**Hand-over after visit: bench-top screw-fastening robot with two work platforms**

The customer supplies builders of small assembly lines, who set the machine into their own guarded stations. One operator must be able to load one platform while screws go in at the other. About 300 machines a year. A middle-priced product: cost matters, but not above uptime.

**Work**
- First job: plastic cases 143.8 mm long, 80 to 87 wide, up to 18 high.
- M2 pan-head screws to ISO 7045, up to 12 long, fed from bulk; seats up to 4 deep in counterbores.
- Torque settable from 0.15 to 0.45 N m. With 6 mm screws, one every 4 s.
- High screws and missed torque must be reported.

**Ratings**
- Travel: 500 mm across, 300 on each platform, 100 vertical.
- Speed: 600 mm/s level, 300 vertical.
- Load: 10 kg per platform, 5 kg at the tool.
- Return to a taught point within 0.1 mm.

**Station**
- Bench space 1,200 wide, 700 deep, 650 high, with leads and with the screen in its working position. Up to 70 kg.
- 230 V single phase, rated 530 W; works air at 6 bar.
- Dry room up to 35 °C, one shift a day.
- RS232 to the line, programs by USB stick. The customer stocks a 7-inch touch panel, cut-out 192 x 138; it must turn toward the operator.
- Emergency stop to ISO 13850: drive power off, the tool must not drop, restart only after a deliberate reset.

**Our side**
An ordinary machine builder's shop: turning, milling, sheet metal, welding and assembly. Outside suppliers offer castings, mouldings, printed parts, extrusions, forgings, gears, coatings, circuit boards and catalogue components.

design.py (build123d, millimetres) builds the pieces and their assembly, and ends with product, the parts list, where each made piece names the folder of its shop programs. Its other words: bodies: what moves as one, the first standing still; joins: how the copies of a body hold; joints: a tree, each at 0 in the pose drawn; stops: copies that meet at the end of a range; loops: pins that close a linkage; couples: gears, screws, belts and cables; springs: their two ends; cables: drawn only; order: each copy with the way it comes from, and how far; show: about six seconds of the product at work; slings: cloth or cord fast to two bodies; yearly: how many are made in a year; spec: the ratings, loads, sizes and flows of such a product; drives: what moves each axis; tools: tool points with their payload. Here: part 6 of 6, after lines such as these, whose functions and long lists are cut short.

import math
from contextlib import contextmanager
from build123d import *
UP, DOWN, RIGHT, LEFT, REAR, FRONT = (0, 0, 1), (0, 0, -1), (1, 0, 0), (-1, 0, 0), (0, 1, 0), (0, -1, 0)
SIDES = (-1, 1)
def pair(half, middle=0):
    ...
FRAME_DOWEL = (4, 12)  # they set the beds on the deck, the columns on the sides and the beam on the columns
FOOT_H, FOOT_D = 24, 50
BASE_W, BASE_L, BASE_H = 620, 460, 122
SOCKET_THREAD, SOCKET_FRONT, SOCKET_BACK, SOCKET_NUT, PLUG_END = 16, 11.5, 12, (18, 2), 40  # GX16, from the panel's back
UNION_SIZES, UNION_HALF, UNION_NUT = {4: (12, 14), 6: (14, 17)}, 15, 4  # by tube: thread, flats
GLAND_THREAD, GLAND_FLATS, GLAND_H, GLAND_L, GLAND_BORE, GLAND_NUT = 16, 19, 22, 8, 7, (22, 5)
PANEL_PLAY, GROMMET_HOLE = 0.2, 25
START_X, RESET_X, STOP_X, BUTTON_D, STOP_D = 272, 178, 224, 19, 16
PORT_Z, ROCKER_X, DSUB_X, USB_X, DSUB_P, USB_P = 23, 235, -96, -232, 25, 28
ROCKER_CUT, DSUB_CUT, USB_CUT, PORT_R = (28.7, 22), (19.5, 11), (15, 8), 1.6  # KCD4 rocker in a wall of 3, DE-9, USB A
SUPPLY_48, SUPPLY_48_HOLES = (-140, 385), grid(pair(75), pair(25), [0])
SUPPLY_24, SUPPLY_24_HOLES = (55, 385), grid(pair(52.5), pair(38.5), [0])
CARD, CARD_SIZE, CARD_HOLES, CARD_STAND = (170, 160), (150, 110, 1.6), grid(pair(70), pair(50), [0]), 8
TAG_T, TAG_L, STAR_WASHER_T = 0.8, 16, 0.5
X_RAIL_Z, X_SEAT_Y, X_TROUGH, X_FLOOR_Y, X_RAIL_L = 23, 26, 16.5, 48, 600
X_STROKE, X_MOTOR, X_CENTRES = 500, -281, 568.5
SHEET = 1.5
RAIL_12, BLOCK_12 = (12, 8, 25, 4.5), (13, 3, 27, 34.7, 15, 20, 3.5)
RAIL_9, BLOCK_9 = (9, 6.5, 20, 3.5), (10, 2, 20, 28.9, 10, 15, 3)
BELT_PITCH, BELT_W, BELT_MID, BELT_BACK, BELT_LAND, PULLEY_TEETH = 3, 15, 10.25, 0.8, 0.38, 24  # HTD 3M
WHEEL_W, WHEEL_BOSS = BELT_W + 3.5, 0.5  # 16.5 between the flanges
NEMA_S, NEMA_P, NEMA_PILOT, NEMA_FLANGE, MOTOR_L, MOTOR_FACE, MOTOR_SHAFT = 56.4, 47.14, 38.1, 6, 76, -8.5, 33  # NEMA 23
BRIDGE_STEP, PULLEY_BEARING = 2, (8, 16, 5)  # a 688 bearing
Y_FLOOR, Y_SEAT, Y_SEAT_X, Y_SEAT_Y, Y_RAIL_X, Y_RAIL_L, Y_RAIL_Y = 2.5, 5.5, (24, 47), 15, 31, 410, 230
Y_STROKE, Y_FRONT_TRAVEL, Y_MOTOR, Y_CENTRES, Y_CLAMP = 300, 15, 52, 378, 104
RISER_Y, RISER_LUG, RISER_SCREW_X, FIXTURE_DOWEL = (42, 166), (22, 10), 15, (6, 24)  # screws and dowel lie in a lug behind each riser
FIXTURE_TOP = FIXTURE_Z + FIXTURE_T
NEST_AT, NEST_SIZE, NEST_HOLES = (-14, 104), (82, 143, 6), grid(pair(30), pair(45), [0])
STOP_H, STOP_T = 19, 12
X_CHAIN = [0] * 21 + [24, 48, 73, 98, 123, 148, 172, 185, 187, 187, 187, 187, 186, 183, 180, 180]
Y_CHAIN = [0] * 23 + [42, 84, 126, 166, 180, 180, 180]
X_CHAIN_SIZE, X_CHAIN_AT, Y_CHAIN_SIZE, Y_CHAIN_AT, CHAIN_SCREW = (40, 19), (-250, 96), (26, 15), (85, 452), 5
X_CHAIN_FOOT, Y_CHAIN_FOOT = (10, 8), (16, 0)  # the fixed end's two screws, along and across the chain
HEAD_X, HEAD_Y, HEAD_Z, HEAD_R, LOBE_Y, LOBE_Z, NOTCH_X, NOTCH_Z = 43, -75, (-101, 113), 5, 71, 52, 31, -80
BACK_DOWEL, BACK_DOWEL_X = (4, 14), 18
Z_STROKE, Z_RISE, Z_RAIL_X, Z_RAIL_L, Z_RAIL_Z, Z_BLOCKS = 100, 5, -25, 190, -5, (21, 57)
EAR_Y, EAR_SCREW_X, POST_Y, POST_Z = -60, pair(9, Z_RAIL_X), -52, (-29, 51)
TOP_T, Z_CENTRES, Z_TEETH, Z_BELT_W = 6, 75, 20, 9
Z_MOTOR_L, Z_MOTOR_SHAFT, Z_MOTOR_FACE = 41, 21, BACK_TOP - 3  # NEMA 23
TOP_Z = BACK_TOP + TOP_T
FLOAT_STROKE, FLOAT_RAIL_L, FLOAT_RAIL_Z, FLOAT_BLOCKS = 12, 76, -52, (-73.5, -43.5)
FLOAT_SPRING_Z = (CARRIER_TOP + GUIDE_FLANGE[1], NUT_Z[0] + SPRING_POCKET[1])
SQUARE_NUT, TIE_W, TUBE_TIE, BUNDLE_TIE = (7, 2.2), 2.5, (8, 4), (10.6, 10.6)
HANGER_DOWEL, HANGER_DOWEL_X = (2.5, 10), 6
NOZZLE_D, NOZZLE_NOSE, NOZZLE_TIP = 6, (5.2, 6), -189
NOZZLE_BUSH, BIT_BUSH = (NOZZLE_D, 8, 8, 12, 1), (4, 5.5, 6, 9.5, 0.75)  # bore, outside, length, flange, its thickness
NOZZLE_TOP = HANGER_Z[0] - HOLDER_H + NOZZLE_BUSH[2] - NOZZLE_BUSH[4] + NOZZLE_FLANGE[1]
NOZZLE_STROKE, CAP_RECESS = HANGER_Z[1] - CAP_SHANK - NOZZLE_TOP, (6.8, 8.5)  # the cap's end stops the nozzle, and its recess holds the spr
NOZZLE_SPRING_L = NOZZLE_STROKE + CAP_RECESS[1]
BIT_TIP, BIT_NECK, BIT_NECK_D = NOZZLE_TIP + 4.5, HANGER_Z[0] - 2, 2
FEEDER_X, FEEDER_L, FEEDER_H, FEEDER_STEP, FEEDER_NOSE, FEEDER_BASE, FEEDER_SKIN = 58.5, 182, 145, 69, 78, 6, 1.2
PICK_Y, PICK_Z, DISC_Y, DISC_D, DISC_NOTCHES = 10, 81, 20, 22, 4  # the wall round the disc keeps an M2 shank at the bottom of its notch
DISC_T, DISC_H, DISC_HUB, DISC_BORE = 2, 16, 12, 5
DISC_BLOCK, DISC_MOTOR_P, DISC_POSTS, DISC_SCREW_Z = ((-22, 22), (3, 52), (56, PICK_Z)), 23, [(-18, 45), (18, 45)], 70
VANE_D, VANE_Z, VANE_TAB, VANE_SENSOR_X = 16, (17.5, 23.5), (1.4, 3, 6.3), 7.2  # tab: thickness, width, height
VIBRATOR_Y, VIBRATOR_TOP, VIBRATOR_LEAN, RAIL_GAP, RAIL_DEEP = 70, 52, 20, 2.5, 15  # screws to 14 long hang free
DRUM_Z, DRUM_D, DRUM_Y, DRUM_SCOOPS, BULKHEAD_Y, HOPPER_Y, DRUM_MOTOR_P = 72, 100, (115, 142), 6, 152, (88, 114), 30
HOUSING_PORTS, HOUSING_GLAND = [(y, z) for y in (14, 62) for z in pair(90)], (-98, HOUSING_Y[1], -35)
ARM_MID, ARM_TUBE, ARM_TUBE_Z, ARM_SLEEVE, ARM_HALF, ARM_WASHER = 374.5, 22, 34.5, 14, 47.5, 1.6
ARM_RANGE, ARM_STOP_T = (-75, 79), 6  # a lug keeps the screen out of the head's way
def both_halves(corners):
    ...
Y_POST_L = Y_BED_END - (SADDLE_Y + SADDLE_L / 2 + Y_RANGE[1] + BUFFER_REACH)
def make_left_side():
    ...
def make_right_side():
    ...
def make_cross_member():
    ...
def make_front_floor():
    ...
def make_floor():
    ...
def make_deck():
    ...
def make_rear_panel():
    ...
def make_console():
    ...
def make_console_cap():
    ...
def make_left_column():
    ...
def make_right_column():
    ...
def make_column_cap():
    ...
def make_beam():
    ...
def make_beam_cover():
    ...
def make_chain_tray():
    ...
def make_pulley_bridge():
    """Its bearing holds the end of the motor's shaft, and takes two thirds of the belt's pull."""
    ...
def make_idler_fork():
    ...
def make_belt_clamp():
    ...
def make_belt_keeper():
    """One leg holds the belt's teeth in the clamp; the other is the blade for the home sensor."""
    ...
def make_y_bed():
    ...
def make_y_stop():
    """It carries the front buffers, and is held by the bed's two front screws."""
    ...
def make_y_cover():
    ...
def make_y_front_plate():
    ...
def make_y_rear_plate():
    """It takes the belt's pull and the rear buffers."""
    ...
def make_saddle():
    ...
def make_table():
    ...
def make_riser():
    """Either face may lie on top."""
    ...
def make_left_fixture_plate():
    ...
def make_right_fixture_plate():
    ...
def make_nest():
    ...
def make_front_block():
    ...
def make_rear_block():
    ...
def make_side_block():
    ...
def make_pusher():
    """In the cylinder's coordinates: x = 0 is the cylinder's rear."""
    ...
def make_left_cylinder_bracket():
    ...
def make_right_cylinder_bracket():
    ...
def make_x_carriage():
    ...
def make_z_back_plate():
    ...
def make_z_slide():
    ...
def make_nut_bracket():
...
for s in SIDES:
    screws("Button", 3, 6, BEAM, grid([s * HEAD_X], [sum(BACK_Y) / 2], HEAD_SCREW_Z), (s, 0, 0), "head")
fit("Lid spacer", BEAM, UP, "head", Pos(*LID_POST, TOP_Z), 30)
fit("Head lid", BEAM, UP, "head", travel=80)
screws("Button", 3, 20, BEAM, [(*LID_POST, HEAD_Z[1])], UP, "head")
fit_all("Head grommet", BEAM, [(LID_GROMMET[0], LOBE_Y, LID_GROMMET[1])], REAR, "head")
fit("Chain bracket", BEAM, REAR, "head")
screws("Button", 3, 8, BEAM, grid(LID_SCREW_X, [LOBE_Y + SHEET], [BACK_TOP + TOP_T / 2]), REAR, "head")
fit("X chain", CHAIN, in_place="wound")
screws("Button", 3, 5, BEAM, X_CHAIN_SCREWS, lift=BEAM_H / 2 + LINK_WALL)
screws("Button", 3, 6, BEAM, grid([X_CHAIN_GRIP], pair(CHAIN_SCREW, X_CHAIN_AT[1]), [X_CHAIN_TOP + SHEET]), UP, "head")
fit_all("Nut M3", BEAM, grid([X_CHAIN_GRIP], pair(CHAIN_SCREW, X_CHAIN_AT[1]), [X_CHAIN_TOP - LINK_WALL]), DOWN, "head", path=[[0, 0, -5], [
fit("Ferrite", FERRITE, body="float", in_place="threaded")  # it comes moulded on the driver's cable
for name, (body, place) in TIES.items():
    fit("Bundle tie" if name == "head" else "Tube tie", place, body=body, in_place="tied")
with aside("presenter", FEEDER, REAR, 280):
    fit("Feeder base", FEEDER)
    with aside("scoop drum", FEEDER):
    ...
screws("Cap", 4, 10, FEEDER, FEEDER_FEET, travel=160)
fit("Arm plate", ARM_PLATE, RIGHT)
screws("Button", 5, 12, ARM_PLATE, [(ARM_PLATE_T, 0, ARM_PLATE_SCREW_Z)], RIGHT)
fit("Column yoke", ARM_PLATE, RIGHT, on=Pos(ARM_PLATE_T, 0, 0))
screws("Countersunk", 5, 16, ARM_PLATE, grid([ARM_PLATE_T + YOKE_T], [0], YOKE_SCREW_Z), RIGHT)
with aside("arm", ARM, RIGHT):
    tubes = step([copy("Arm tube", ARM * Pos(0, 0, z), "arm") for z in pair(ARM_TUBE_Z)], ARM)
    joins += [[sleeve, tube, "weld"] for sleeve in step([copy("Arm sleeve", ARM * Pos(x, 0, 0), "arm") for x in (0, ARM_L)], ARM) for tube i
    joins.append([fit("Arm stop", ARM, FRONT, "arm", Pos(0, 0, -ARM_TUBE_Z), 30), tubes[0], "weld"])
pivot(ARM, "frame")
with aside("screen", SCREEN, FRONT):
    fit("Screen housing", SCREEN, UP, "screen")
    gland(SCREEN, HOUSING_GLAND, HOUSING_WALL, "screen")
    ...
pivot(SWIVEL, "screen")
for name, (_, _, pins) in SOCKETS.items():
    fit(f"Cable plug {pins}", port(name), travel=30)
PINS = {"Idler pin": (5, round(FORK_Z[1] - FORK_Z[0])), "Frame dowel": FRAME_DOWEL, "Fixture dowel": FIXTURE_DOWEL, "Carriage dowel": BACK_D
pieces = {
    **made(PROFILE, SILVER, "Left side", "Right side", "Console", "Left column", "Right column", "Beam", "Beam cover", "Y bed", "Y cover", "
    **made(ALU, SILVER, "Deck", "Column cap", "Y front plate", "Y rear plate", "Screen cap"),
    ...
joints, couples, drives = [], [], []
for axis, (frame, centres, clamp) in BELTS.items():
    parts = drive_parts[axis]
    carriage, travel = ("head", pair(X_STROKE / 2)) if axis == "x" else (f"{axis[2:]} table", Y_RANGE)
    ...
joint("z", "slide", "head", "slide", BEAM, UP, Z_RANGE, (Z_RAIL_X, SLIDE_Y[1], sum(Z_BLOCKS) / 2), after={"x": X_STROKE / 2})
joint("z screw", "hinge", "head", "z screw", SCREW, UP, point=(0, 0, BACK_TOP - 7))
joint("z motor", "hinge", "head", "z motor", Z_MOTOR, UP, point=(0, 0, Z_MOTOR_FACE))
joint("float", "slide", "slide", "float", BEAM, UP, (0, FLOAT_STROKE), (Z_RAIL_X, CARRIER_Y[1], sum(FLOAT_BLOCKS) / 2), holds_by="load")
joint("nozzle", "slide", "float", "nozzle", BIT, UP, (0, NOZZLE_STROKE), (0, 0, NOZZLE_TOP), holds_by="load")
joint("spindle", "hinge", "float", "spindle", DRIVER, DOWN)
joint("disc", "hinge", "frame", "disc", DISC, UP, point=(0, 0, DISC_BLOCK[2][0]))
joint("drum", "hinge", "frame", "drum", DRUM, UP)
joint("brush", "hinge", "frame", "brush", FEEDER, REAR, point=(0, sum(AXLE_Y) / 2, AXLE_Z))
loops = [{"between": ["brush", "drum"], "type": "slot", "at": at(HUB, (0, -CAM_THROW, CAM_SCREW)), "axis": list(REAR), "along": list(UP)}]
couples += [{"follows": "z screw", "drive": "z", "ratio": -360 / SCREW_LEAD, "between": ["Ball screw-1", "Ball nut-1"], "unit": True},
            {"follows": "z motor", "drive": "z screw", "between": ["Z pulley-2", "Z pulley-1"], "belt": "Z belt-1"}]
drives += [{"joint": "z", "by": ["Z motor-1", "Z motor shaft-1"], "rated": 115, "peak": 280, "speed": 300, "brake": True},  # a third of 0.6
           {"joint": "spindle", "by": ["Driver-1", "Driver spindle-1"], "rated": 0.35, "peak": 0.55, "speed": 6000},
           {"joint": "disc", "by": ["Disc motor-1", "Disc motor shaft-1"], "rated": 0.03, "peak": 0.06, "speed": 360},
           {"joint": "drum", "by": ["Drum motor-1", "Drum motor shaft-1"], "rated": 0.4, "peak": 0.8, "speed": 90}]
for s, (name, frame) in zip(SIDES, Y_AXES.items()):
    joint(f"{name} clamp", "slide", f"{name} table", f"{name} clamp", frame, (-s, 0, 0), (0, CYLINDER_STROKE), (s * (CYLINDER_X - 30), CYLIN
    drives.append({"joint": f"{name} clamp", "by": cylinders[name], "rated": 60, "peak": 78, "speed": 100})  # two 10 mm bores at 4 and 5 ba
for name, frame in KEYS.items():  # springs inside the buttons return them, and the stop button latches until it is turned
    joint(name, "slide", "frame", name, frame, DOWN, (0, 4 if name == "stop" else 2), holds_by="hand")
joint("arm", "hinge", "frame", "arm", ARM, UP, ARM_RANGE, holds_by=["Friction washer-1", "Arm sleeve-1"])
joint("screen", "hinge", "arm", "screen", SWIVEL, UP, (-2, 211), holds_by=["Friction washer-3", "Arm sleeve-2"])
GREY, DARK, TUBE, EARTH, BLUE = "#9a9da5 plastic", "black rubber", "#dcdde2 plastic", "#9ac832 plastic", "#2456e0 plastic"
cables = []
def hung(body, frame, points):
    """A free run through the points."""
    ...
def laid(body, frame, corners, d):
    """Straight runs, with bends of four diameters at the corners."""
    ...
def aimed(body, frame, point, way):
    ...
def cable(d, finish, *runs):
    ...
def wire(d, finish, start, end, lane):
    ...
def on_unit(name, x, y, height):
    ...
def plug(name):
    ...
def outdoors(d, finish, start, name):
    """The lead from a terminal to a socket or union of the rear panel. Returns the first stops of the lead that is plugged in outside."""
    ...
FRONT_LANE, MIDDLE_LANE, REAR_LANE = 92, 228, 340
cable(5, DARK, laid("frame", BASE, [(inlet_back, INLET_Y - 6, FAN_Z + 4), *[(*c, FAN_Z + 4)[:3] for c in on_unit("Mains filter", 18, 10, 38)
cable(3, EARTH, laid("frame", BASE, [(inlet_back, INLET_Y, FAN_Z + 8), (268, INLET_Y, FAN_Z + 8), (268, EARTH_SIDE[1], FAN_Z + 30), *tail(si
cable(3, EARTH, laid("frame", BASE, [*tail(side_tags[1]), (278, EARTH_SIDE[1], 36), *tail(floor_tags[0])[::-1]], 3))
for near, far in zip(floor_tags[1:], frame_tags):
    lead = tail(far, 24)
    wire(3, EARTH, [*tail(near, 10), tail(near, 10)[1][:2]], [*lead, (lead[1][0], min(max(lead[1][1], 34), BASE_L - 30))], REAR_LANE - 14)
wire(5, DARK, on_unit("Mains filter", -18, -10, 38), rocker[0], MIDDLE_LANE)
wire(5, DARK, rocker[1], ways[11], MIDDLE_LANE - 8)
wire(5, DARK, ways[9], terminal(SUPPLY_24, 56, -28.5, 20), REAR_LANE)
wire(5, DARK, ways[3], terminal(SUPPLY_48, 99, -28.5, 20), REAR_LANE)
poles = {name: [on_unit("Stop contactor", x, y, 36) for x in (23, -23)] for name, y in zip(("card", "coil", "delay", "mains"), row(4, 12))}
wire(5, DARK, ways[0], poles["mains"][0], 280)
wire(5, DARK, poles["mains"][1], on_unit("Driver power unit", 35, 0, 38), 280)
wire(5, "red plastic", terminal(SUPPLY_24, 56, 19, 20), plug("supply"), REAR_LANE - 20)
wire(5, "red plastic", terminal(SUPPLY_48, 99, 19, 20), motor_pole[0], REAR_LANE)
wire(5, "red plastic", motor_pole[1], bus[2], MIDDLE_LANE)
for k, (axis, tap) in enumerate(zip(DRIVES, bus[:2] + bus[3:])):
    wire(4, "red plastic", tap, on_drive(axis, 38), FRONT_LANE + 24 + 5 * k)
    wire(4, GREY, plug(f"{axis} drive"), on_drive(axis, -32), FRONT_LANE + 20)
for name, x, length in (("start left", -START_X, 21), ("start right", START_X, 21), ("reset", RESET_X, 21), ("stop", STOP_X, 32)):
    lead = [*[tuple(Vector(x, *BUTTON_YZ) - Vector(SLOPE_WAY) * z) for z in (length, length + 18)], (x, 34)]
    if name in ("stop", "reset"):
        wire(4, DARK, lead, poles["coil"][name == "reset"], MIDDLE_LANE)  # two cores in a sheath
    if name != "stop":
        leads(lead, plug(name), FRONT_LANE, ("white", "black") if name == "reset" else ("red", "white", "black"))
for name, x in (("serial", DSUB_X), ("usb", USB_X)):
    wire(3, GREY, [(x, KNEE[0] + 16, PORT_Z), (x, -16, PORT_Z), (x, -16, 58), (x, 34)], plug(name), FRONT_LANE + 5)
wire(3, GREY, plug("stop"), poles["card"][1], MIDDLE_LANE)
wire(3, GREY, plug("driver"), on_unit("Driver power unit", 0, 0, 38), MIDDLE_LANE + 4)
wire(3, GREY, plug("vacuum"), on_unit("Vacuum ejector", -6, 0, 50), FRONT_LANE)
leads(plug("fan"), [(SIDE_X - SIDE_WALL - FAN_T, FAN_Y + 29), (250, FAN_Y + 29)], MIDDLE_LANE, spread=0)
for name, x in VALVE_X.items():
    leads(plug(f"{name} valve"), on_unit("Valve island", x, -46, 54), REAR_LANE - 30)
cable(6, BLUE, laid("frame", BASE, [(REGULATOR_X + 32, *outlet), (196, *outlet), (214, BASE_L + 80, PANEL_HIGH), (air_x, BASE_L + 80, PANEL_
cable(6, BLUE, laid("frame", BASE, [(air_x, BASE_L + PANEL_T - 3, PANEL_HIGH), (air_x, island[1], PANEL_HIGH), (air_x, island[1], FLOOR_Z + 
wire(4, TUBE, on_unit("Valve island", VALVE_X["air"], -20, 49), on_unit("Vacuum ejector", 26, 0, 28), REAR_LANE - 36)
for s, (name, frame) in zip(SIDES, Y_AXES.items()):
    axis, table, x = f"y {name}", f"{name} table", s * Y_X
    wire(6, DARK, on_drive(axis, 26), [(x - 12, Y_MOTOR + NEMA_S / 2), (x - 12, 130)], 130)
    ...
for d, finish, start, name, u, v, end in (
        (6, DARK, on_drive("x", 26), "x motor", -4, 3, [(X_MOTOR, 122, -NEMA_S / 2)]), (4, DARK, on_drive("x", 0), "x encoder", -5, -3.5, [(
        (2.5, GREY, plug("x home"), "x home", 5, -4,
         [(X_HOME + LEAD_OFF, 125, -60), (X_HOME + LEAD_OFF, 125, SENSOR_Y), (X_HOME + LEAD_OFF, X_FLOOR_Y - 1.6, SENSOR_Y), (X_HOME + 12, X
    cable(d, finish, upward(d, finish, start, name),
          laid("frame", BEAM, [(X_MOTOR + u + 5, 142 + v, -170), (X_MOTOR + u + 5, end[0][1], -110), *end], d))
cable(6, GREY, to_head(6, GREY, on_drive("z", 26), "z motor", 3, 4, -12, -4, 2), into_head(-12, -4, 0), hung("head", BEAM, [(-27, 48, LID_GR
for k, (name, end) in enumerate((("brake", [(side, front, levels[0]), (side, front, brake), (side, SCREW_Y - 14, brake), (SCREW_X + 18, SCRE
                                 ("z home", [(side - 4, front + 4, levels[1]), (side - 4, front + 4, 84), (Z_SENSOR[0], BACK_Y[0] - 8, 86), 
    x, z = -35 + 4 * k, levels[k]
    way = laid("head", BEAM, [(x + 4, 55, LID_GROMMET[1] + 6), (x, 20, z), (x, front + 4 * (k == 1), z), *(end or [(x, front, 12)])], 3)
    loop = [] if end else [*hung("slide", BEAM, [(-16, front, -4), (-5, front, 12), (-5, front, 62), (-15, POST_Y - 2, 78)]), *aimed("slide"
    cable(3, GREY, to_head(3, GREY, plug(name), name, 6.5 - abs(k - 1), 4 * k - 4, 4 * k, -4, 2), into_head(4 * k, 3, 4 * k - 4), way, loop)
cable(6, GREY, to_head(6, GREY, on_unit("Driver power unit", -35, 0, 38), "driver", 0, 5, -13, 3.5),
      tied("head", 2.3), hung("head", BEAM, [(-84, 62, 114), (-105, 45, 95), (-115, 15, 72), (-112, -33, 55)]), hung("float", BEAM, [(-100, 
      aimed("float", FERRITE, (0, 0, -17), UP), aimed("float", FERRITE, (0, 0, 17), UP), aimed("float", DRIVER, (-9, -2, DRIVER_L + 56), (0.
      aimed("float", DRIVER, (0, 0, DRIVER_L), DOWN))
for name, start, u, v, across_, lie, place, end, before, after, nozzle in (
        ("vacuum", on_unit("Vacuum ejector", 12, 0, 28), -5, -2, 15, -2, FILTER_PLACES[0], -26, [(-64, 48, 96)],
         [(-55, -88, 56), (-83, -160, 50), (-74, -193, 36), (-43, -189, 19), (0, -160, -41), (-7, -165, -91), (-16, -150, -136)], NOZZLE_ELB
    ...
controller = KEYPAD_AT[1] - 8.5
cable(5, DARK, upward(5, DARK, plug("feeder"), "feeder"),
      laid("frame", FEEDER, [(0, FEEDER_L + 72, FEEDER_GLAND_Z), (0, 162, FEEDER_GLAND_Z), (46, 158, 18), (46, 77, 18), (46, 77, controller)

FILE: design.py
for d, corners in (*[(1.6, [(21, 165 + u, DRUM_Z), (40 + u, 165 + u, DRUM_Z), (40 + u, 165 + u, 26), (38 + u, 77, 26), (38 + u, 77)]) for u in pair(1)],
                   *[(1.6, [(10, VIBRATOR_Y, 32 + u), (32 - u, 73, 32 + u), (32 - u, 73)]) for u in pair(1)], (3, [(14, DISC_Y, 40), (27, DISC_Y, 40), (27, 77, 40), (27, 77)]),
                   (2.5, [(*c, FEEDER_BASE + 1.6) for c in ((VANE_SENSOR_X, DISC_Y + 12), (VANE_SENSOR_X, 38), (24, 38), (24, 80))] + [(24, 80)]),
                   (2, [(18, 19, PICK_Z + 2), (18, 78, PICK_Z + 2), (18, 78)]), (2, [(-18, 19, PICK_Z + 2), (-18, 79, PICK_Z + 2), (-18, 79, 102), (14, 79, 102), (14, 79)])):
    cable(d, DARK, laid("frame", FEEDER, [(*c, controller)[:3] for c in corners], d))

# ---- Screen: a hanging loop behind the base gives the arm its swing
gland_x, gland_y, gland_z = HOUSING_GLAND
cable(6, "#8f97ad plastic", outdoors(6, "#8f97ad plastic", plug("panel"), "panel"), hung("frame", Location(), [(290, 540, 58), (350, 548, 34), (440, 530, 36), (490, 508, 95), (492, 492, 160), (487, 478, 204)]),
      hung("screen", Location(), [(483, 462, 245), (479, 444, 280), (473, 424, 308)]), aimed("screen", SCREEN, (gland_x, gland_y + GLAND_H, gland_z), FRONT),
      aimed("screen", SCREEN, (gland_x, gland_y - 10, gland_z), FRONT), aimed("screen", SCREEN, (gland_x + 8, 34, gland_z), FRONT))

# ---- Coil of the motor contactor, by way of its off-delay device
wire(4, DARK, poles["delay"][1], on_unit("Motor contactor", 0, 28, 30), REAR_LANE - 16)  # two cores in a sheath


def copies(piece, shape):
    return [place * shape for place in places[piece]]


if __name__ == "__main__":
    assembly = Compound(children=[
        *copies("Left side", make_left_side()),  # Left side
        *copies("Front floor", make_front_floor()),  # Front floor
        *copies("Right side", make_right_side()),  # Right side
        *copies("Cross member", make_cross_member()),  # Cross member
        *copies("Foot", make_foot()),  # Foot
        *copies("Fan", make_fan()),  # Fan
        *copies("Fan guard", make_fan_guard()),  # Fan guard
        *copies("Nut M4", make_nut(4, 7, 3.2)),  # Nut M4
        *copies("Mains inlet", make_inlet()),  # Mains inlet
        *copies("Toothed washer", ring(4.3, 8, (0, STAR_WASHER_T))),  # Toothed washer
        *copies("Earth tag", make_earth_tag()),  # Earth tag
        *copies("Slot nut", make_slot_nut()),  # Slot nut
        *copies("Slot strip", make_slot_strip()),  # Slot strip
        *copies("Console", make_console()),  # Console
        *copies("Start button ring", ring(13, 17, (-3, 2))),  # Start button ring
        *copies("Start button", make_push_button()),  # Start button
        *copies("Start button cap", make_button_cap()),  # Start button cap
        *copies("Start button nut", make_nut(BUTTON_D, 22, 3)),  # Start button nut
        *copies("Reset button ring", ring(13, 17, (-3, 2))),  # Reset button ring
        *copies("Reset button", make_push_button()),  # Reset button
        *copies("Reset button cap", make_button_cap()),  # Reset button cap
        *copies("Reset button nut", make_nut(BUTTON_D, 22, 3)),  # Reset button nut
        *copies("Stop button", make_stop_body()),  # Stop button
        *copies("Stop button cap", make_stop_head()),  # Stop button cap
        *copies("Stop button nut", make_nut(STOP_D, 19, 3)),  # Stop button nut
        *copies("Mains switch", make_rocker_frame()),  # Mains switch
        *copies("Mains switch rocker", make_rocker()),  # Mains switch rocker
        *copies("Serial socket", make_socket(DSUB_CUT, DSUB_P, both_halves([(7.4, -4, 2), (8.6, 4, 2)]), 3)),  # Serial socket
        *copies("USB socket", make_socket(USB_CUT, USB_P, both_halves([(6.9, -3.2), (6.9, 3.2)]), 0)),  # USB socket
        *copies("Jack post", make_jack_post()),  # Jack post
        *copies("Console cap", make_console_cap()),  # Console cap
        *copies("Deck", make_deck()),  # Deck
        *copies("Frame dowel", make_pin(*FRAME_DOWEL)),  # Frame dowel
        *copies("Axis motor", make_axis_motor()),  # Axis motor
        *copies("Axis motor shaft", make_shaft(8, MOTOR_SHAFT, 50, [z - MOTOR_FACE for z in pair(WHEEL_W / 2 - 0.5, BELT_MID)])),  # Axis motor shaft
        *copies("Motor pulley", make_motor_pulley()),  # Motor pulley
        *copies("Pulley bridge", make_pulley_bridge()),  # Pulley bridge
        *copies("Pulley bearing inner ring", make_bearing_ring(*PULLEY_BEARING, False)),  # Pulley bearing inner ring
        *copies("Pulley bearing outer ring", make_bearing_ring(*PULLEY_BEARING, True)),  # Pulley bearing outer ring
        *copies("Lead bush", make_lead_bush()),  # Lead bush
        *copies("Floor", make_floor()),  # Floor
        *copies("Clinch nut M4", make_clinch_nut(4)),  # Clinch nut M4
        *copies("Clinch nut M3", make_clinch_nut(3)),  # Clinch nut M3
        *copies("Motor supply", make_supply(215, 115, SUPPLY_48_HOLES, 4)),  # Motor supply
        *copies("Logic supply", make_supply(129, 97, SUPPLY_24_HOLES, 3)),  # Logic supply
        *copies("Stepper drive", make_drive((-32, 0, 32))),  # Stepper drive
        *copies("Z drive", make_drive((-32, 32))),  # Z drive
        *copies("Brake chopper", make_brake_chopper()),  # Brake chopper
        *copies("Driver power unit", make_driver_power_unit()),  # Driver power unit
        *copies("Stop contactor", make_stop_contactor()),  # Stop contactor
        *copies("Motor contactor", make_motor_contactor()),  # Motor contactor
        *copies("Terminal strip", make_terminal_strip()),  # Terminal strip
        *copies("Mains filter", make_mains_filter()),  # Mains filter
        *copies("Valve island", make_valve_island()),  # Valve island
        *copies("Vacuum ejector", make_vacuum_ejector()),  # Vacuum ejector
        *copies("Card standoff", make_standoff(3, 5.5, CARD_STAND)),  # Card standoff
        *copies("Motion card", make_motion_card()),  # Motion card
        *copies("Rear panel", make_rear_panel()),  # Rear panel
        *copies("Panel socket 2", make_panel_socket(2)),  # Panel socket 2
        *copies("Panel socket 3", make_panel_socket(3)),  # Panel socket 3
        *copies("Panel socket 4", make_panel_socket(4)),  # Panel socket 4
        *copies("Panel socket 5", make_panel_socket(5)),  # Panel socket 5
        *copies("Panel socket 6", make_panel_socket(6)),  # Panel socket 6
        *copies("Panel socket 7", make_panel_socket(7)),  # Panel socket 7
        *copies("Panel socket 8", make_panel_socket(8)),  # Panel socket 8
        *copies("Cable plug 2", make_cable_plug(2)),  # Cable plug 2
        *copies("Cable plug 3", make_cable_plug(3)),  # Cable plug 3
        *copies("Cable plug 4", make_cable_plug(4)),  # Cable plug 4
        *copies("Cable plug 5", make_cable_plug(5)),  # Cable plug 5
        *copies("Cable plug 6", make_cable_plug(6)),  # Cable plug 6
        *copies("Cable plug 7", make_cable_plug(7)),  # Cable plug 7
        *copies("Cable plug 8", make_cable_plug(8)),  # Cable plug 8
        *copies("Socket nut", make_nut(SOCKET_THREAD, *SOCKET_NUT)),  # Socket nut
        *copies("Bulkhead union 4", make_union(4)),  # Bulkhead union 4
        *copies("Union nut 4", make_nut(*UNION_SIZES[4], UNION_NUT)),  # Union nut 4
        *copies("Bulkhead union 6", make_union(6)),  # Bulkhead union 6
        *copies("Union nut 6", make_nut(*UNION_SIZES[6], UNION_NUT)),  # Union nut 6
        *copies("Cable gland M16", make_gland()),  # Cable gland M16
        *copies("Gland nut M16", make_nut(GLAND_THREAD, *GLAND_NUT)),  # Gland nut M16
        *copies("Filter regulator", make_regulator()),  # Filter regulator
        *copies("Y bed", make_y_bed()),  # Y bed
        *copies("Y stop", make_y_stop()),  # Y stop
        *copies("Y rail", make_rail(RAIL_12, Y_RAIL_L)),  # Y rail
        *copies("Y rail block", make_rail_block(RAIL_12, BLOCK_12)),  # Y rail block
        *copies("Buffer", make_buffer()),  # Buffer
        *copies("Buffer post", make_standoff(3, 5.5, Y_POST_L)),  # Buffer post
        *copies("Home sensor", make_photo_sensor()),  # Home sensor
        *copies("Y rear plate", make_y_rear_plate()),  # Y rear plate
        *copies("Idler fork", make_idler_fork()),  # Idler fork
        *copies("Idler pulley", make_idler_pulley()),  # Idler pulley
        *copies("Idler sleeve", make_idler_sleeve()),  # Idler sleeve
        *copies("Idler pin", make_pin(*PINS["Idler pin"])),  # Idler pin
        *copies("Belt clamp", make_belt_clamp()),  # Belt clamp
        *copies("Belt keeper", make_belt_keeper()),  # Belt keeper
        *copies("Y belt", make_belt(PULLEY_TEETH, Y_CENTRES, BELT_W, BELTS["y left"][2])),  # Y belt
        *copies("Saddle", make_saddle()),  # Saddle
        *copies("Y cover", make_y_cover()),  # Y cover
        *copies("Y front plate", make_y_front_plate()),  # Y front plate
        *copies("Table", make_table()),  # Table
        *copies("Fixture dowel", make_pin(*FIXTURE_DOWEL)),  # Fixture dowel
        *copies("Riser", make_riser()),  # Riser
        *copies("Left fixture plate", make_left_fixture_plate()),  # Left fixture plate
        *copies("Left cylinder bracket", make_left_cylinder_bracket()),  # Left cylinder bracket
        *copies("Clamp cylinder", make_cylinder()),  # Clamp cylinder
        *copies("Clamp cylinder rods", make_cylinder_rods()),  # Clamp cylinder rods
        *copies("Pusher", make_pusher()),  # Pusher
        *copies("Air elbow collar", make_elbow_collar()),  # Air elbow collar
        *copies("Air elbow", make_elbow()),  # Air elbow
        *copies("Port plug", make_screw("Set", 5, 4)),  # Port plug
        *copies("Nest", make_nest()),  # Nest
        *copies("Front block", make_front_block()),  # Front block
        *copies("Rear block", make_rear_block()),  # Rear block
        *copies("Side block", make_side_block()),  # Side block
        *copies("Y chain", make_chain(Y_CHAIN, Y_CHAIN_SIZE, Y_CHAIN_FOOT, False)),  # Y chain
        *copies("Right fixture plate", make_right_fixture_plate()),  # Right fixture plate
        *copies("Right cylinder bracket", make_right_cylinder_bracket()),  # Right cylinder bracket
        *copies("Left column", make_left_column()),  # Left column
        *copies("Hole plug", make_hole_plug()),  # Hole plug
        *copies("Right column", make_right_column()),  # Right column
        *copies("Beam", make_beam()),  # Beam
        *copies("X rail", make_rail(RAIL_12, X_RAIL_L)),  # X rail
        *copies("X rail block", make_rail_block(RAIL_12, BLOCK_12)),  # X rail block
        *copies("Column cap", make_column_cap()),  # Column cap
        *copies("X belt", make_belt(PULLEY_TEETH, X_CENTRES, BELT_W, BELTS["x"][2])),  # X belt
        *copies("X carriage", make_x_carriage()),  # X carriage
        *copies("Beam cover", make_beam_cover()),  # Beam cover
        *copies("Chain tray", make_chain_tray()),  # Chain tray
        *copies("Carriage dowel", make_pin(*BACK_DOWEL)),  # Carriage dowel
        *copies("Z back plate", make_z_back_plate()),  # Z back plate
        *copies("Z rail", make_rail(RAIL_12, Z_RAIL_L)),  # Z rail
        *copies("Z rail block", make_rail_block(RAIL_12, BLOCK_12)),  # Z rail block
        *copies("Z slide", make_z_slide()),  # Z slide
        *copies("Ball screw", make_ball_screw()),  # Ball screw
        *copies("Ball nut", make_ball_nut()),  # Ball nut
        *copies("Nut bracket", make_nut_bracket()),  # Nut bracket
        *copies("Height sensor", make_height_sensor()),  # Height sensor
        *copies("Z flag", make_z_flag()),  # Z flag
        *copies("Fixed bearing block", make_fixed_bearing_block()),  # Fixed bearing block
        *copies("Thrust bearing inner ring", make_bearing_ring(8, 22, 7, False)),  # Thrust bearing inner ring
        *copies("Thrust bearing outer ring", make_bearing_ring(8, 22, 7, True)),  # Thrust bearing outer ring
        *copies("Lock nut", make_lock_nut()),  # Lock nut
        *copies("Floating bearing inner ring", make_bearing_ring(6, 19, 6, False)),  # Floating bearing inner ring
        *copies("Floating bearing outer ring", make_bearing_ring(6, 19, 6, True)),  # Floating bearing outer ring
        *copies("Circlip", make_circlip()),  # Circlip
        *copies("Floating bearing block", make_floating_bearing_block()),  # Floating bearing block
        *copies("Brake", make_brake()),  # Brake
        *copies("Brake disc", make_brake_disc()),  # Brake disc
        *copies("Z motor plate", make_z_motor_plate()),  # Z motor plate
        *copies("Z motor", stepper(NEMA_S, Z_MOTOR_L, NEMA_P, NEMA_PILOT, 6.35, None)),  # Z motor
        *copies("Z motor shaft", make_shaft(6.35, Z_MOTOR_SHAFT, 27, (9, Z_MOTOR_SHAFT))),  # Z motor shaft
        *copies("Square nut M4", make_square_nut(4, *SQUARE_NUT)),  # Square nut M4
        *copies("Z pulley", make_z_pulley()),  # Z pulley
        *copies("Z belt", make_belt(Z_TEETH, Z_CENTRES, Z_BELT_W)),  # Z belt
        *copies("Float rail", make_rail(RAIL_9, FLOAT_RAIL_L)),  # Float rail
        *copies("Float rail block", make_rail_block(RAIL_9, BLOCK_9)),  # Float rail block
        *copies("Float carrier", make_float_carrier()),  # Float carrier
        *copies("Spring post, thread lock", make_rod(4, POST_Z[1] - POST_Z[0])),  # Spring post, thread lock
        *copies("Spring guide", make_spring_guide()),  # Spring guide
        *copies("Float spring", make_float_spring()),  # Float spring
        *copies("Slide foot", make_slide_foot()),  # Slide foot
        *copies("Stop rod, thread lock", make_rod(4, 35)),  # Stop rod, thread lock
        *copies("Driver arm", make_driver_arm()),  # Driver arm
        *copies("Driver flange", make_driver_flange()),  # Driver flange
        *copies("Driver", make_driver()),  # Driver
        *copies("Driver switch", make_driver_switch()),  # Driver switch
        *copies("Driver plug", make_driver_plug()),  # Driver plug
        *copies("Driver spindle", make_driver_spindle()),  # Driver spindle
        *copies("Bit", make_bit()),  # Bit
        *copies("Driver collar", make_driver_collar()),  # Driver collar
        *copies("Nozzle holder", make_nozzle_holder()),  # Nozzle holder
        *copies("Nozzle bush", make_bush(NOZZLE_BUSH)),  # Nozzle bush
        *copies("Nozzle", make_nozzle()),  # Nozzle
        *copies("Nozzle spring", make_nozzle_spring()),  # Nozzle spring
        *copies("Nozzle bracket", make_nozzle_bracket()),  # Nozzle bracket
        *copies("Bracket dowel", make_pin(*HANGER_DOWEL)),  # Bracket dowel
        *copies("Holder cap", make_holder_cap()),  # Holder cap
        *copies("Bit bush", make_bush(BIT_BUSH)),  # Bit bush
        *copies("Head cover", make_head_cover()),  # Head cover
        *copies("Vacuum filter", make_vacuum_filter()),  # Vacuum filter
        *copies("Lid spacer", ring(3.2, 6, (0, HEAD_Z[1] - SHEET - TOP_Z))),  # Lid spacer
        *copies("Head lid", make_head_lid()),  # Head lid
        *copies("Head grommet", make_grommet(GROMMET_HOLE, SHEET)),  # Head grommet
        *copies("Chain bracket", make_chain_bracket()),  # Chain bracket
        *copies("X chain", make_chain(X_CHAIN, X_CHAIN_SIZE, X_CHAIN_FOOT, True)),  # X chain
        *copies("Nut M3", make_nut(3, 5.5, 2.4)),  # Nut M3
        *copies("Ferrite", make_ferrite()),  # Ferrite
        *copies("Tube tie", make_tie(*TUBE_TIE)),  # Tube tie
        *copies("Bundle tie", make_tie(*BUNDLE_TIE)),  # Bundle tie
        *copies("Feeder base", make_feeder_base()),  # Feeder base
        *copies("Bulkhead", make_bulkhead()),  # Bulkhead
        *copies("Drum motor", make_drum_motor()),  # Drum motor
        *copies("Drum motor shaft", make_shaft(6, 14, 9.5, (4, 14))),  # Drum motor shaft
        *copies("Scoop drum", make_scoop_drum()),  # Scoop drum
        *copies("Insert M3", ring(3, 4, (-5, 0))),  # Insert M3
        *copies("Hopper", make_hopper()),  # Hopper
        *copies("Insert M4", ring(4, 5, (-8, 0))),  # Insert M4
        *copies("Brush", make_brush()),  # Brush
        *copies("Brush rocker", make_brush_rocker()),  # Brush rocker
        *copies("Brush axle", make_brush_axle()),  # Brush axle
        *copies("Vibrator", make_vibrator()),  # Vibrator
        *copies("Rail core", make_rail_core()),  # Rail core
        *copies("Rail strip", make_rail_strip()),  # Rail strip
        *copies("Disc block", make_disc_block()),  # Disc block
        *copies("Disc post", make_standoff(4, 7, DISC_BLOCK[2][0] - FEEDER_BASE)),  # Disc post
        *copies("Disc motor", stepper(28, 32, DISC_MOTOR_P, 22, DISC_BORE, 2.5, True)),  # Disc motor
        *copies("Disc motor shaft", make_disc_motor_shaft()),  # Disc motor shaft
        *copies("Disc vane", make_disc_vane()),  # Disc vane
        *copies("Index disc", make_index_disc()),  # Index disc
        *copies("Face plate", make_face_plate()),  # Face plate
        *copies("Feeder side", make_feeder_side()),  # Feeder side
        *copies("Feeder corner", make_feeder_corner()),  # Feeder corner
        *copies("Feeder tie", make_feeder_tie()),  # Feeder tie
        *copies("Feeder front", make_feeder_front()),  # Feeder front

        *copies("Feeder nose", make_feeder_nose()),  # Feeder nose
        *copies("Feeder back", make_feeder_back()),  # Feeder back
        *copies("Feeder keypad", make_keypad()),  # Feeder keypad
        *copies("Rail gate", make_rail_gate()),  # Rail gate
        *copies("Ready sensor", make_eye()),  # Ready sensor
        *copies("Feeder lid", make_feeder_lid()),  # Feeder lid
        *copies("Lid knob", make_knob()),  # Lid knob
        *copies("Arm plate", make_arm_plate()),  # Arm plate
        *copies("Column yoke", make_column_yoke()),  # Column yoke
        *copies("Arm tube", make_arm_tube()),  # Arm tube
        *copies("Arm sleeve", make_arm_sleeve()),  # Arm sleeve
        *copies("Arm stop", make_arm_stop()),  # Arm stop
        *copies("Friction washer", ring(8.4, 16, (0, ARM_WASHER))),  # Friction washer
        *copies("Pivot nut", make_pivot_nut()),  # Pivot nut
        *copies("Screen housing", make_screen_housing()),  # Screen housing
        *copies("Display", make_display()),  # Display
        *copies("Touch panel", make_touch_panel()),  # Touch panel
        *copies("Panel clamp", make_panel_clamp()),  # Panel clamp
        *copies("Screen cap", make_screen_cap()),  # Screen cap
        *copies("Screen yoke", make_screen_yoke()),  # Screen yoke
        *copies("Button screw M3x4", make_screw("Button", 3, 4)),  # Button screw M3x4
        *copies("Button screw M3x5", make_screw("Button", 3, 5)),  # Button screw M3x5
        *copies("Button screw M3x5, thread lock", make_screw("Button", 3, 5)),  # Button screw M3x5, thread lock
        *copies("Button screw M3x6", make_screw("Button", 3, 6)),  # Button screw M3x6
        *copies("Button screw M3x6, thread lock", make_screw("Button", 3, 6)),  # Button screw M3x6, thread lock
        *copies("Button screw M3x8", make_screw("Button", 3, 8)),  # Button screw M3x8
        *copies("Button screw M3x10", make_screw("Button", 3, 10)),  # Button screw M3x10
        *copies("Button screw M3x10, thread lock", make_screw("Button", 3, 10)),  # Button screw M3x10, thread lock
        *copies("Button screw M3x12", make_screw("Button", 3, 12)),  # Button screw M3x12
        *copies("Button screw M3x14", make_screw("Button", 3, 14)),  # Button screw M3x14
        *copies("Button screw M3x20", make_screw("Button", 3, 20)),  # Button screw M3x20
        *copies("Button screw M4x5, thread lock", make_screw("Button", 4, 5)),  # Button screw M4x5, thread lock
        *copies("Button screw M4x8", make_screw("Button", 4, 8)),  # Button screw M4x8
        *copies("Button screw M4x12", make_screw("Button", 4, 12)),  # Button screw M4x12
        *copies("Button screw M4x35, thread lock", make_screw("Button", 4, 35)),  # Button screw M4x35, thread lock
        *copies("Button screw M4x40", make_screw("Button", 4, 40)),  # Button screw M4x40
        *copies("Button screw M5x12", make_screw("Button", 5, 12)),  # Button screw M5x12
        *copies("Cap screw M2.5x20", make_screw("Cap", 2.5, 20)),  # Cap screw M2.5x20
        *copies("Cap screw M3x6", make_screw("Cap", 3, 6)),  # Cap screw M3x6
        *copies("Cap screw M3x8", make_screw("Cap", 3, 8)),  # Cap screw M3x8
        *copies("Cap screw M3x10, thread lock", make_screw("Cap", 3, 10)),  # Cap screw M3x10, thread lock
        *copies("Cap screw M3x12", make_screw("Cap", 3, 12)),  # Cap screw M3x12
        *copies("Cap screw M3x16", make_screw("Cap", 3, 16)),  # Cap screw M3x16
        *copies("Cap screw M3x20", make_screw("Cap", 3, 20)),  # Cap screw M3x20
        *copies("Cap screw M3x22", make_screw("Cap", 3, 22)),  # Cap screw M3x22
        *copies("Cap screw M3x25", make_screw("Cap", 3, 25)),  # Cap screw M3x25
        *copies("Cap screw M4x6", make_screw("Cap", 4, 6)),  # Cap screw M4x6
        *copies("Cap screw M4x8", make_screw("Cap", 4, 8)),  # Cap screw M4x8
        *copies("Cap screw M4x8, thread lock", make_screw("Cap", 4, 8)),  # Cap screw M4x8, thread lock
        *copies("Cap screw M4x10", make_screw("Cap", 4, 10)),  # Cap screw M4x10
        *copies("Cap screw M4x10, thread lock", make_screw("Cap", 4, 10)),  # Cap screw M4x10, thread lock
        *copies("Cap screw M4x12", make_screw("Cap", 4, 12)),  # Cap screw M4x12
        *copies("Cap screw M4x14", make_screw("Cap", 4, 14)),  # Cap screw M4x14
        *copies("Cap screw M4x14, thread lock", make_screw("Cap", 4, 14)),  # Cap screw M4x14, thread lock
        *copies("Cap screw M4x16", make_screw("Cap", 4, 16)),  # Cap screw M4x16
        *copies("Cap screw M4x20", make_screw("Cap", 4, 20)),  # Cap screw M4x20
        *copies("Cap screw M4x20, thread lock", make_screw("Cap", 4, 20)),  # Cap screw M4x20, thread lock
        *copies("Cap screw M4x25", make_screw("Cap", 4, 25)),  # Cap screw M4x25
        *copies("Cap screw M4x30", make_screw("Cap", 4, 30)),  # Cap screw M4x30
        *copies("Cap screw M5x20", make_screw("Cap", 5, 20)),  # Cap screw M5x20
        *copies("Cap screw M8x16", make_screw("Cap", 8, 16)),  # Cap screw M8x16
        *copies("Cap screw M8x120", make_screw("Cap", 8, 120)),  # Cap screw M8x120
        *copies("Countersunk screw M3x8", make_screw("Countersunk", 3, 8)),  # Countersunk screw M3x8
        *copies("Countersunk screw M3x10", make_screw("Countersunk", 3, 10)),  # Countersunk screw M3x10
        *copies("Countersunk screw M3x20", make_screw("Countersunk", 3, 20)),  # Countersunk screw M3x20
        *copies("Countersunk screw M4x12", make_screw("Countersunk", 4, 12)),  # Countersunk screw M4x12
        *copies("Countersunk screw M4x12, thread lock", make_screw("Countersunk", 4, 12)),  # Countersunk screw M4x12, thread lock
        *copies("Countersunk screw M4x16", make_screw("Countersunk", 4, 16)),  # Countersunk screw M4x16
        *copies("Countersunk screw M5x10", make_screw("Countersunk", 5, 10)),  # Countersunk screw M5x10
        *copies("Countersunk screw M5x16", make_screw("Countersunk", 5, 16)),  # Countersunk screw M5x16
        *copies("Set screw M3x4, thread lock", make_screw("Set", 3, 4)),  # Set screw M3x4, thread lock
        *copies("Set screw M3x6, thread lock", make_screw("Set", 3, 6)),  # Set screw M3x6, thread lock
        *copies("Set screw M4x5, thread lock", make_screw("Set", 4, 5)),  # Set screw M4x5, thread lock
    ])

PICK = FOOT_H + BASE_H + PICK_Z - at(BIT, (0, 0, NOZZLE_TIP))[2] + 0.5
DRIVE_DEPTH = FOOT_H + BASE_H + FIXTURE_TOP + STOP_H - at(BIT, (0, 0, NOZZLE_TIP))[2]

product = {
    "name": "Dual-platform screw fastening robot",
    "yearly": 300,
    "pieces": pieces,
    "bodies": bodies,
    "joins": joins,
    "joints": joints,
    "couples": couples,
    "loops": loops,
    "drives": drives,
    "stops": [{"joint": "float", "at": 0, "between": ["Float carrier-1", "Slide foot-1"]}, {"joint": "float", "at": FLOAT_STROKE, "between": [stop_nuts[0], "Slide foot-1"]},
              {"joint": "nozzle", "at": 0, "between": ["Nozzle-1", "Nozzle bush-1"]}, {"joint": "nozzle", "at": NOZZLE_STROKE, "between": ["Nozzle-1", "Holder cap-1"]},
              {"joint": "arm", "at": ARM_RANGE[0], "between": ["Arm stop-1", "Column yoke-1"]}],
    "springs": [{"copy": "Float spring-1", "from": ["float", at(BEAM, (Z_RAIL_X, POST_Y, FLOAT_SPRING_Z[0]))], "to": ["slide", at(BEAM, (Z_RAIL_X, POST_Y, FLOAT_SPRING_Z[1]))]},
                {"copy": "Nozzle spring-1", "from": ["nozzle", at(BIT, (0, 0, NOZZLE_TOP))], "to": ["float", at(BIT, (0, 0, NOZZLE_TOP + NOZZLE_SPRING_L))]}],
    "slings": [["X chain-1", "frame", "head"], ["Y chain-1", "frame", "left table"], ["Y chain-2", "frame", "right table"]],
    "tools": [{"on": "Bit-1", "at": at(BIT, (0, 0, BIT_TIP)), "payload_kg": 5},
              *[{"on": f"Nest-{k + 1}", "at": at(frame, (s * NEST_AT[0], NEST_AT[1], FIXTURE_TOP + NEST_SIZE[2] - 2)), "payload_kg": 10} for k, (s, frame) in enumerate(zip(SIDES, Y_AXES.values()))]],
    "cables": cables,
    "order": order,
    "show": [
        {"move": {"start left": 2, "left clamp": 8, "disc": 90, "drum": 40}, "seconds": 0.3},
        {"move": {"start left": 0, "z": PICK, "y left": 190, "spindle": 180}, "seconds": 0.7},
        {"move": {"z": 0}, "seconds": 0.2},
        {"move": {"x": -135, "disc": 180, "drum": 110}, "seconds": 0.6},
        {"move": {"z": DRIVE_DEPTH - 10, "spindle": 1260, "nozzle": 4, "float": 3}, "seconds": 0.6},
        {"move": {"z": 0, "nozzle": 0, "float": 0, "right clamp": 8}, "seconds": 0.3},
        {"move": {"x": 0, "y left": 0, "y right": 150, "drum": 200}, "seconds": 0.7},
        {"move": {"z": PICK, "spindle": 1440, "left clamp": 0}, "seconds": 0.3},
        {"move": {"z": 0}, "seconds": 0.2},
        {"move": {"x": 135, "disc": 270, "drum": 280}, "seconds": 0.6},
        {"move": {"z": DRIVE_DEPTH - 10, "spindle": 2520, "nozzle": 4, "float": 3}, "seconds": 0.6},
        {"move": {"z": 0, "nozzle": 0, "float": 0}, "seconds": 0.3},
        {"move": {"x": 0, "y right": 0, "right clamp": 0, "drum": 360}, "seconds": 0.7},
    ],
    "spec": {"grams": 62000, "volts": 230, "watts": 530,  # the input, held by the limit on the drives' currents
             "flows": [{"of": "air", "bar": 0.8, "in": at(BIT, (0, 0, NOZZLE_TIP + 1)), "out": at(NOZZLE_ELBOWS[0], (2, 0, ELBOW_H)), "bore": 0.5}]},
}
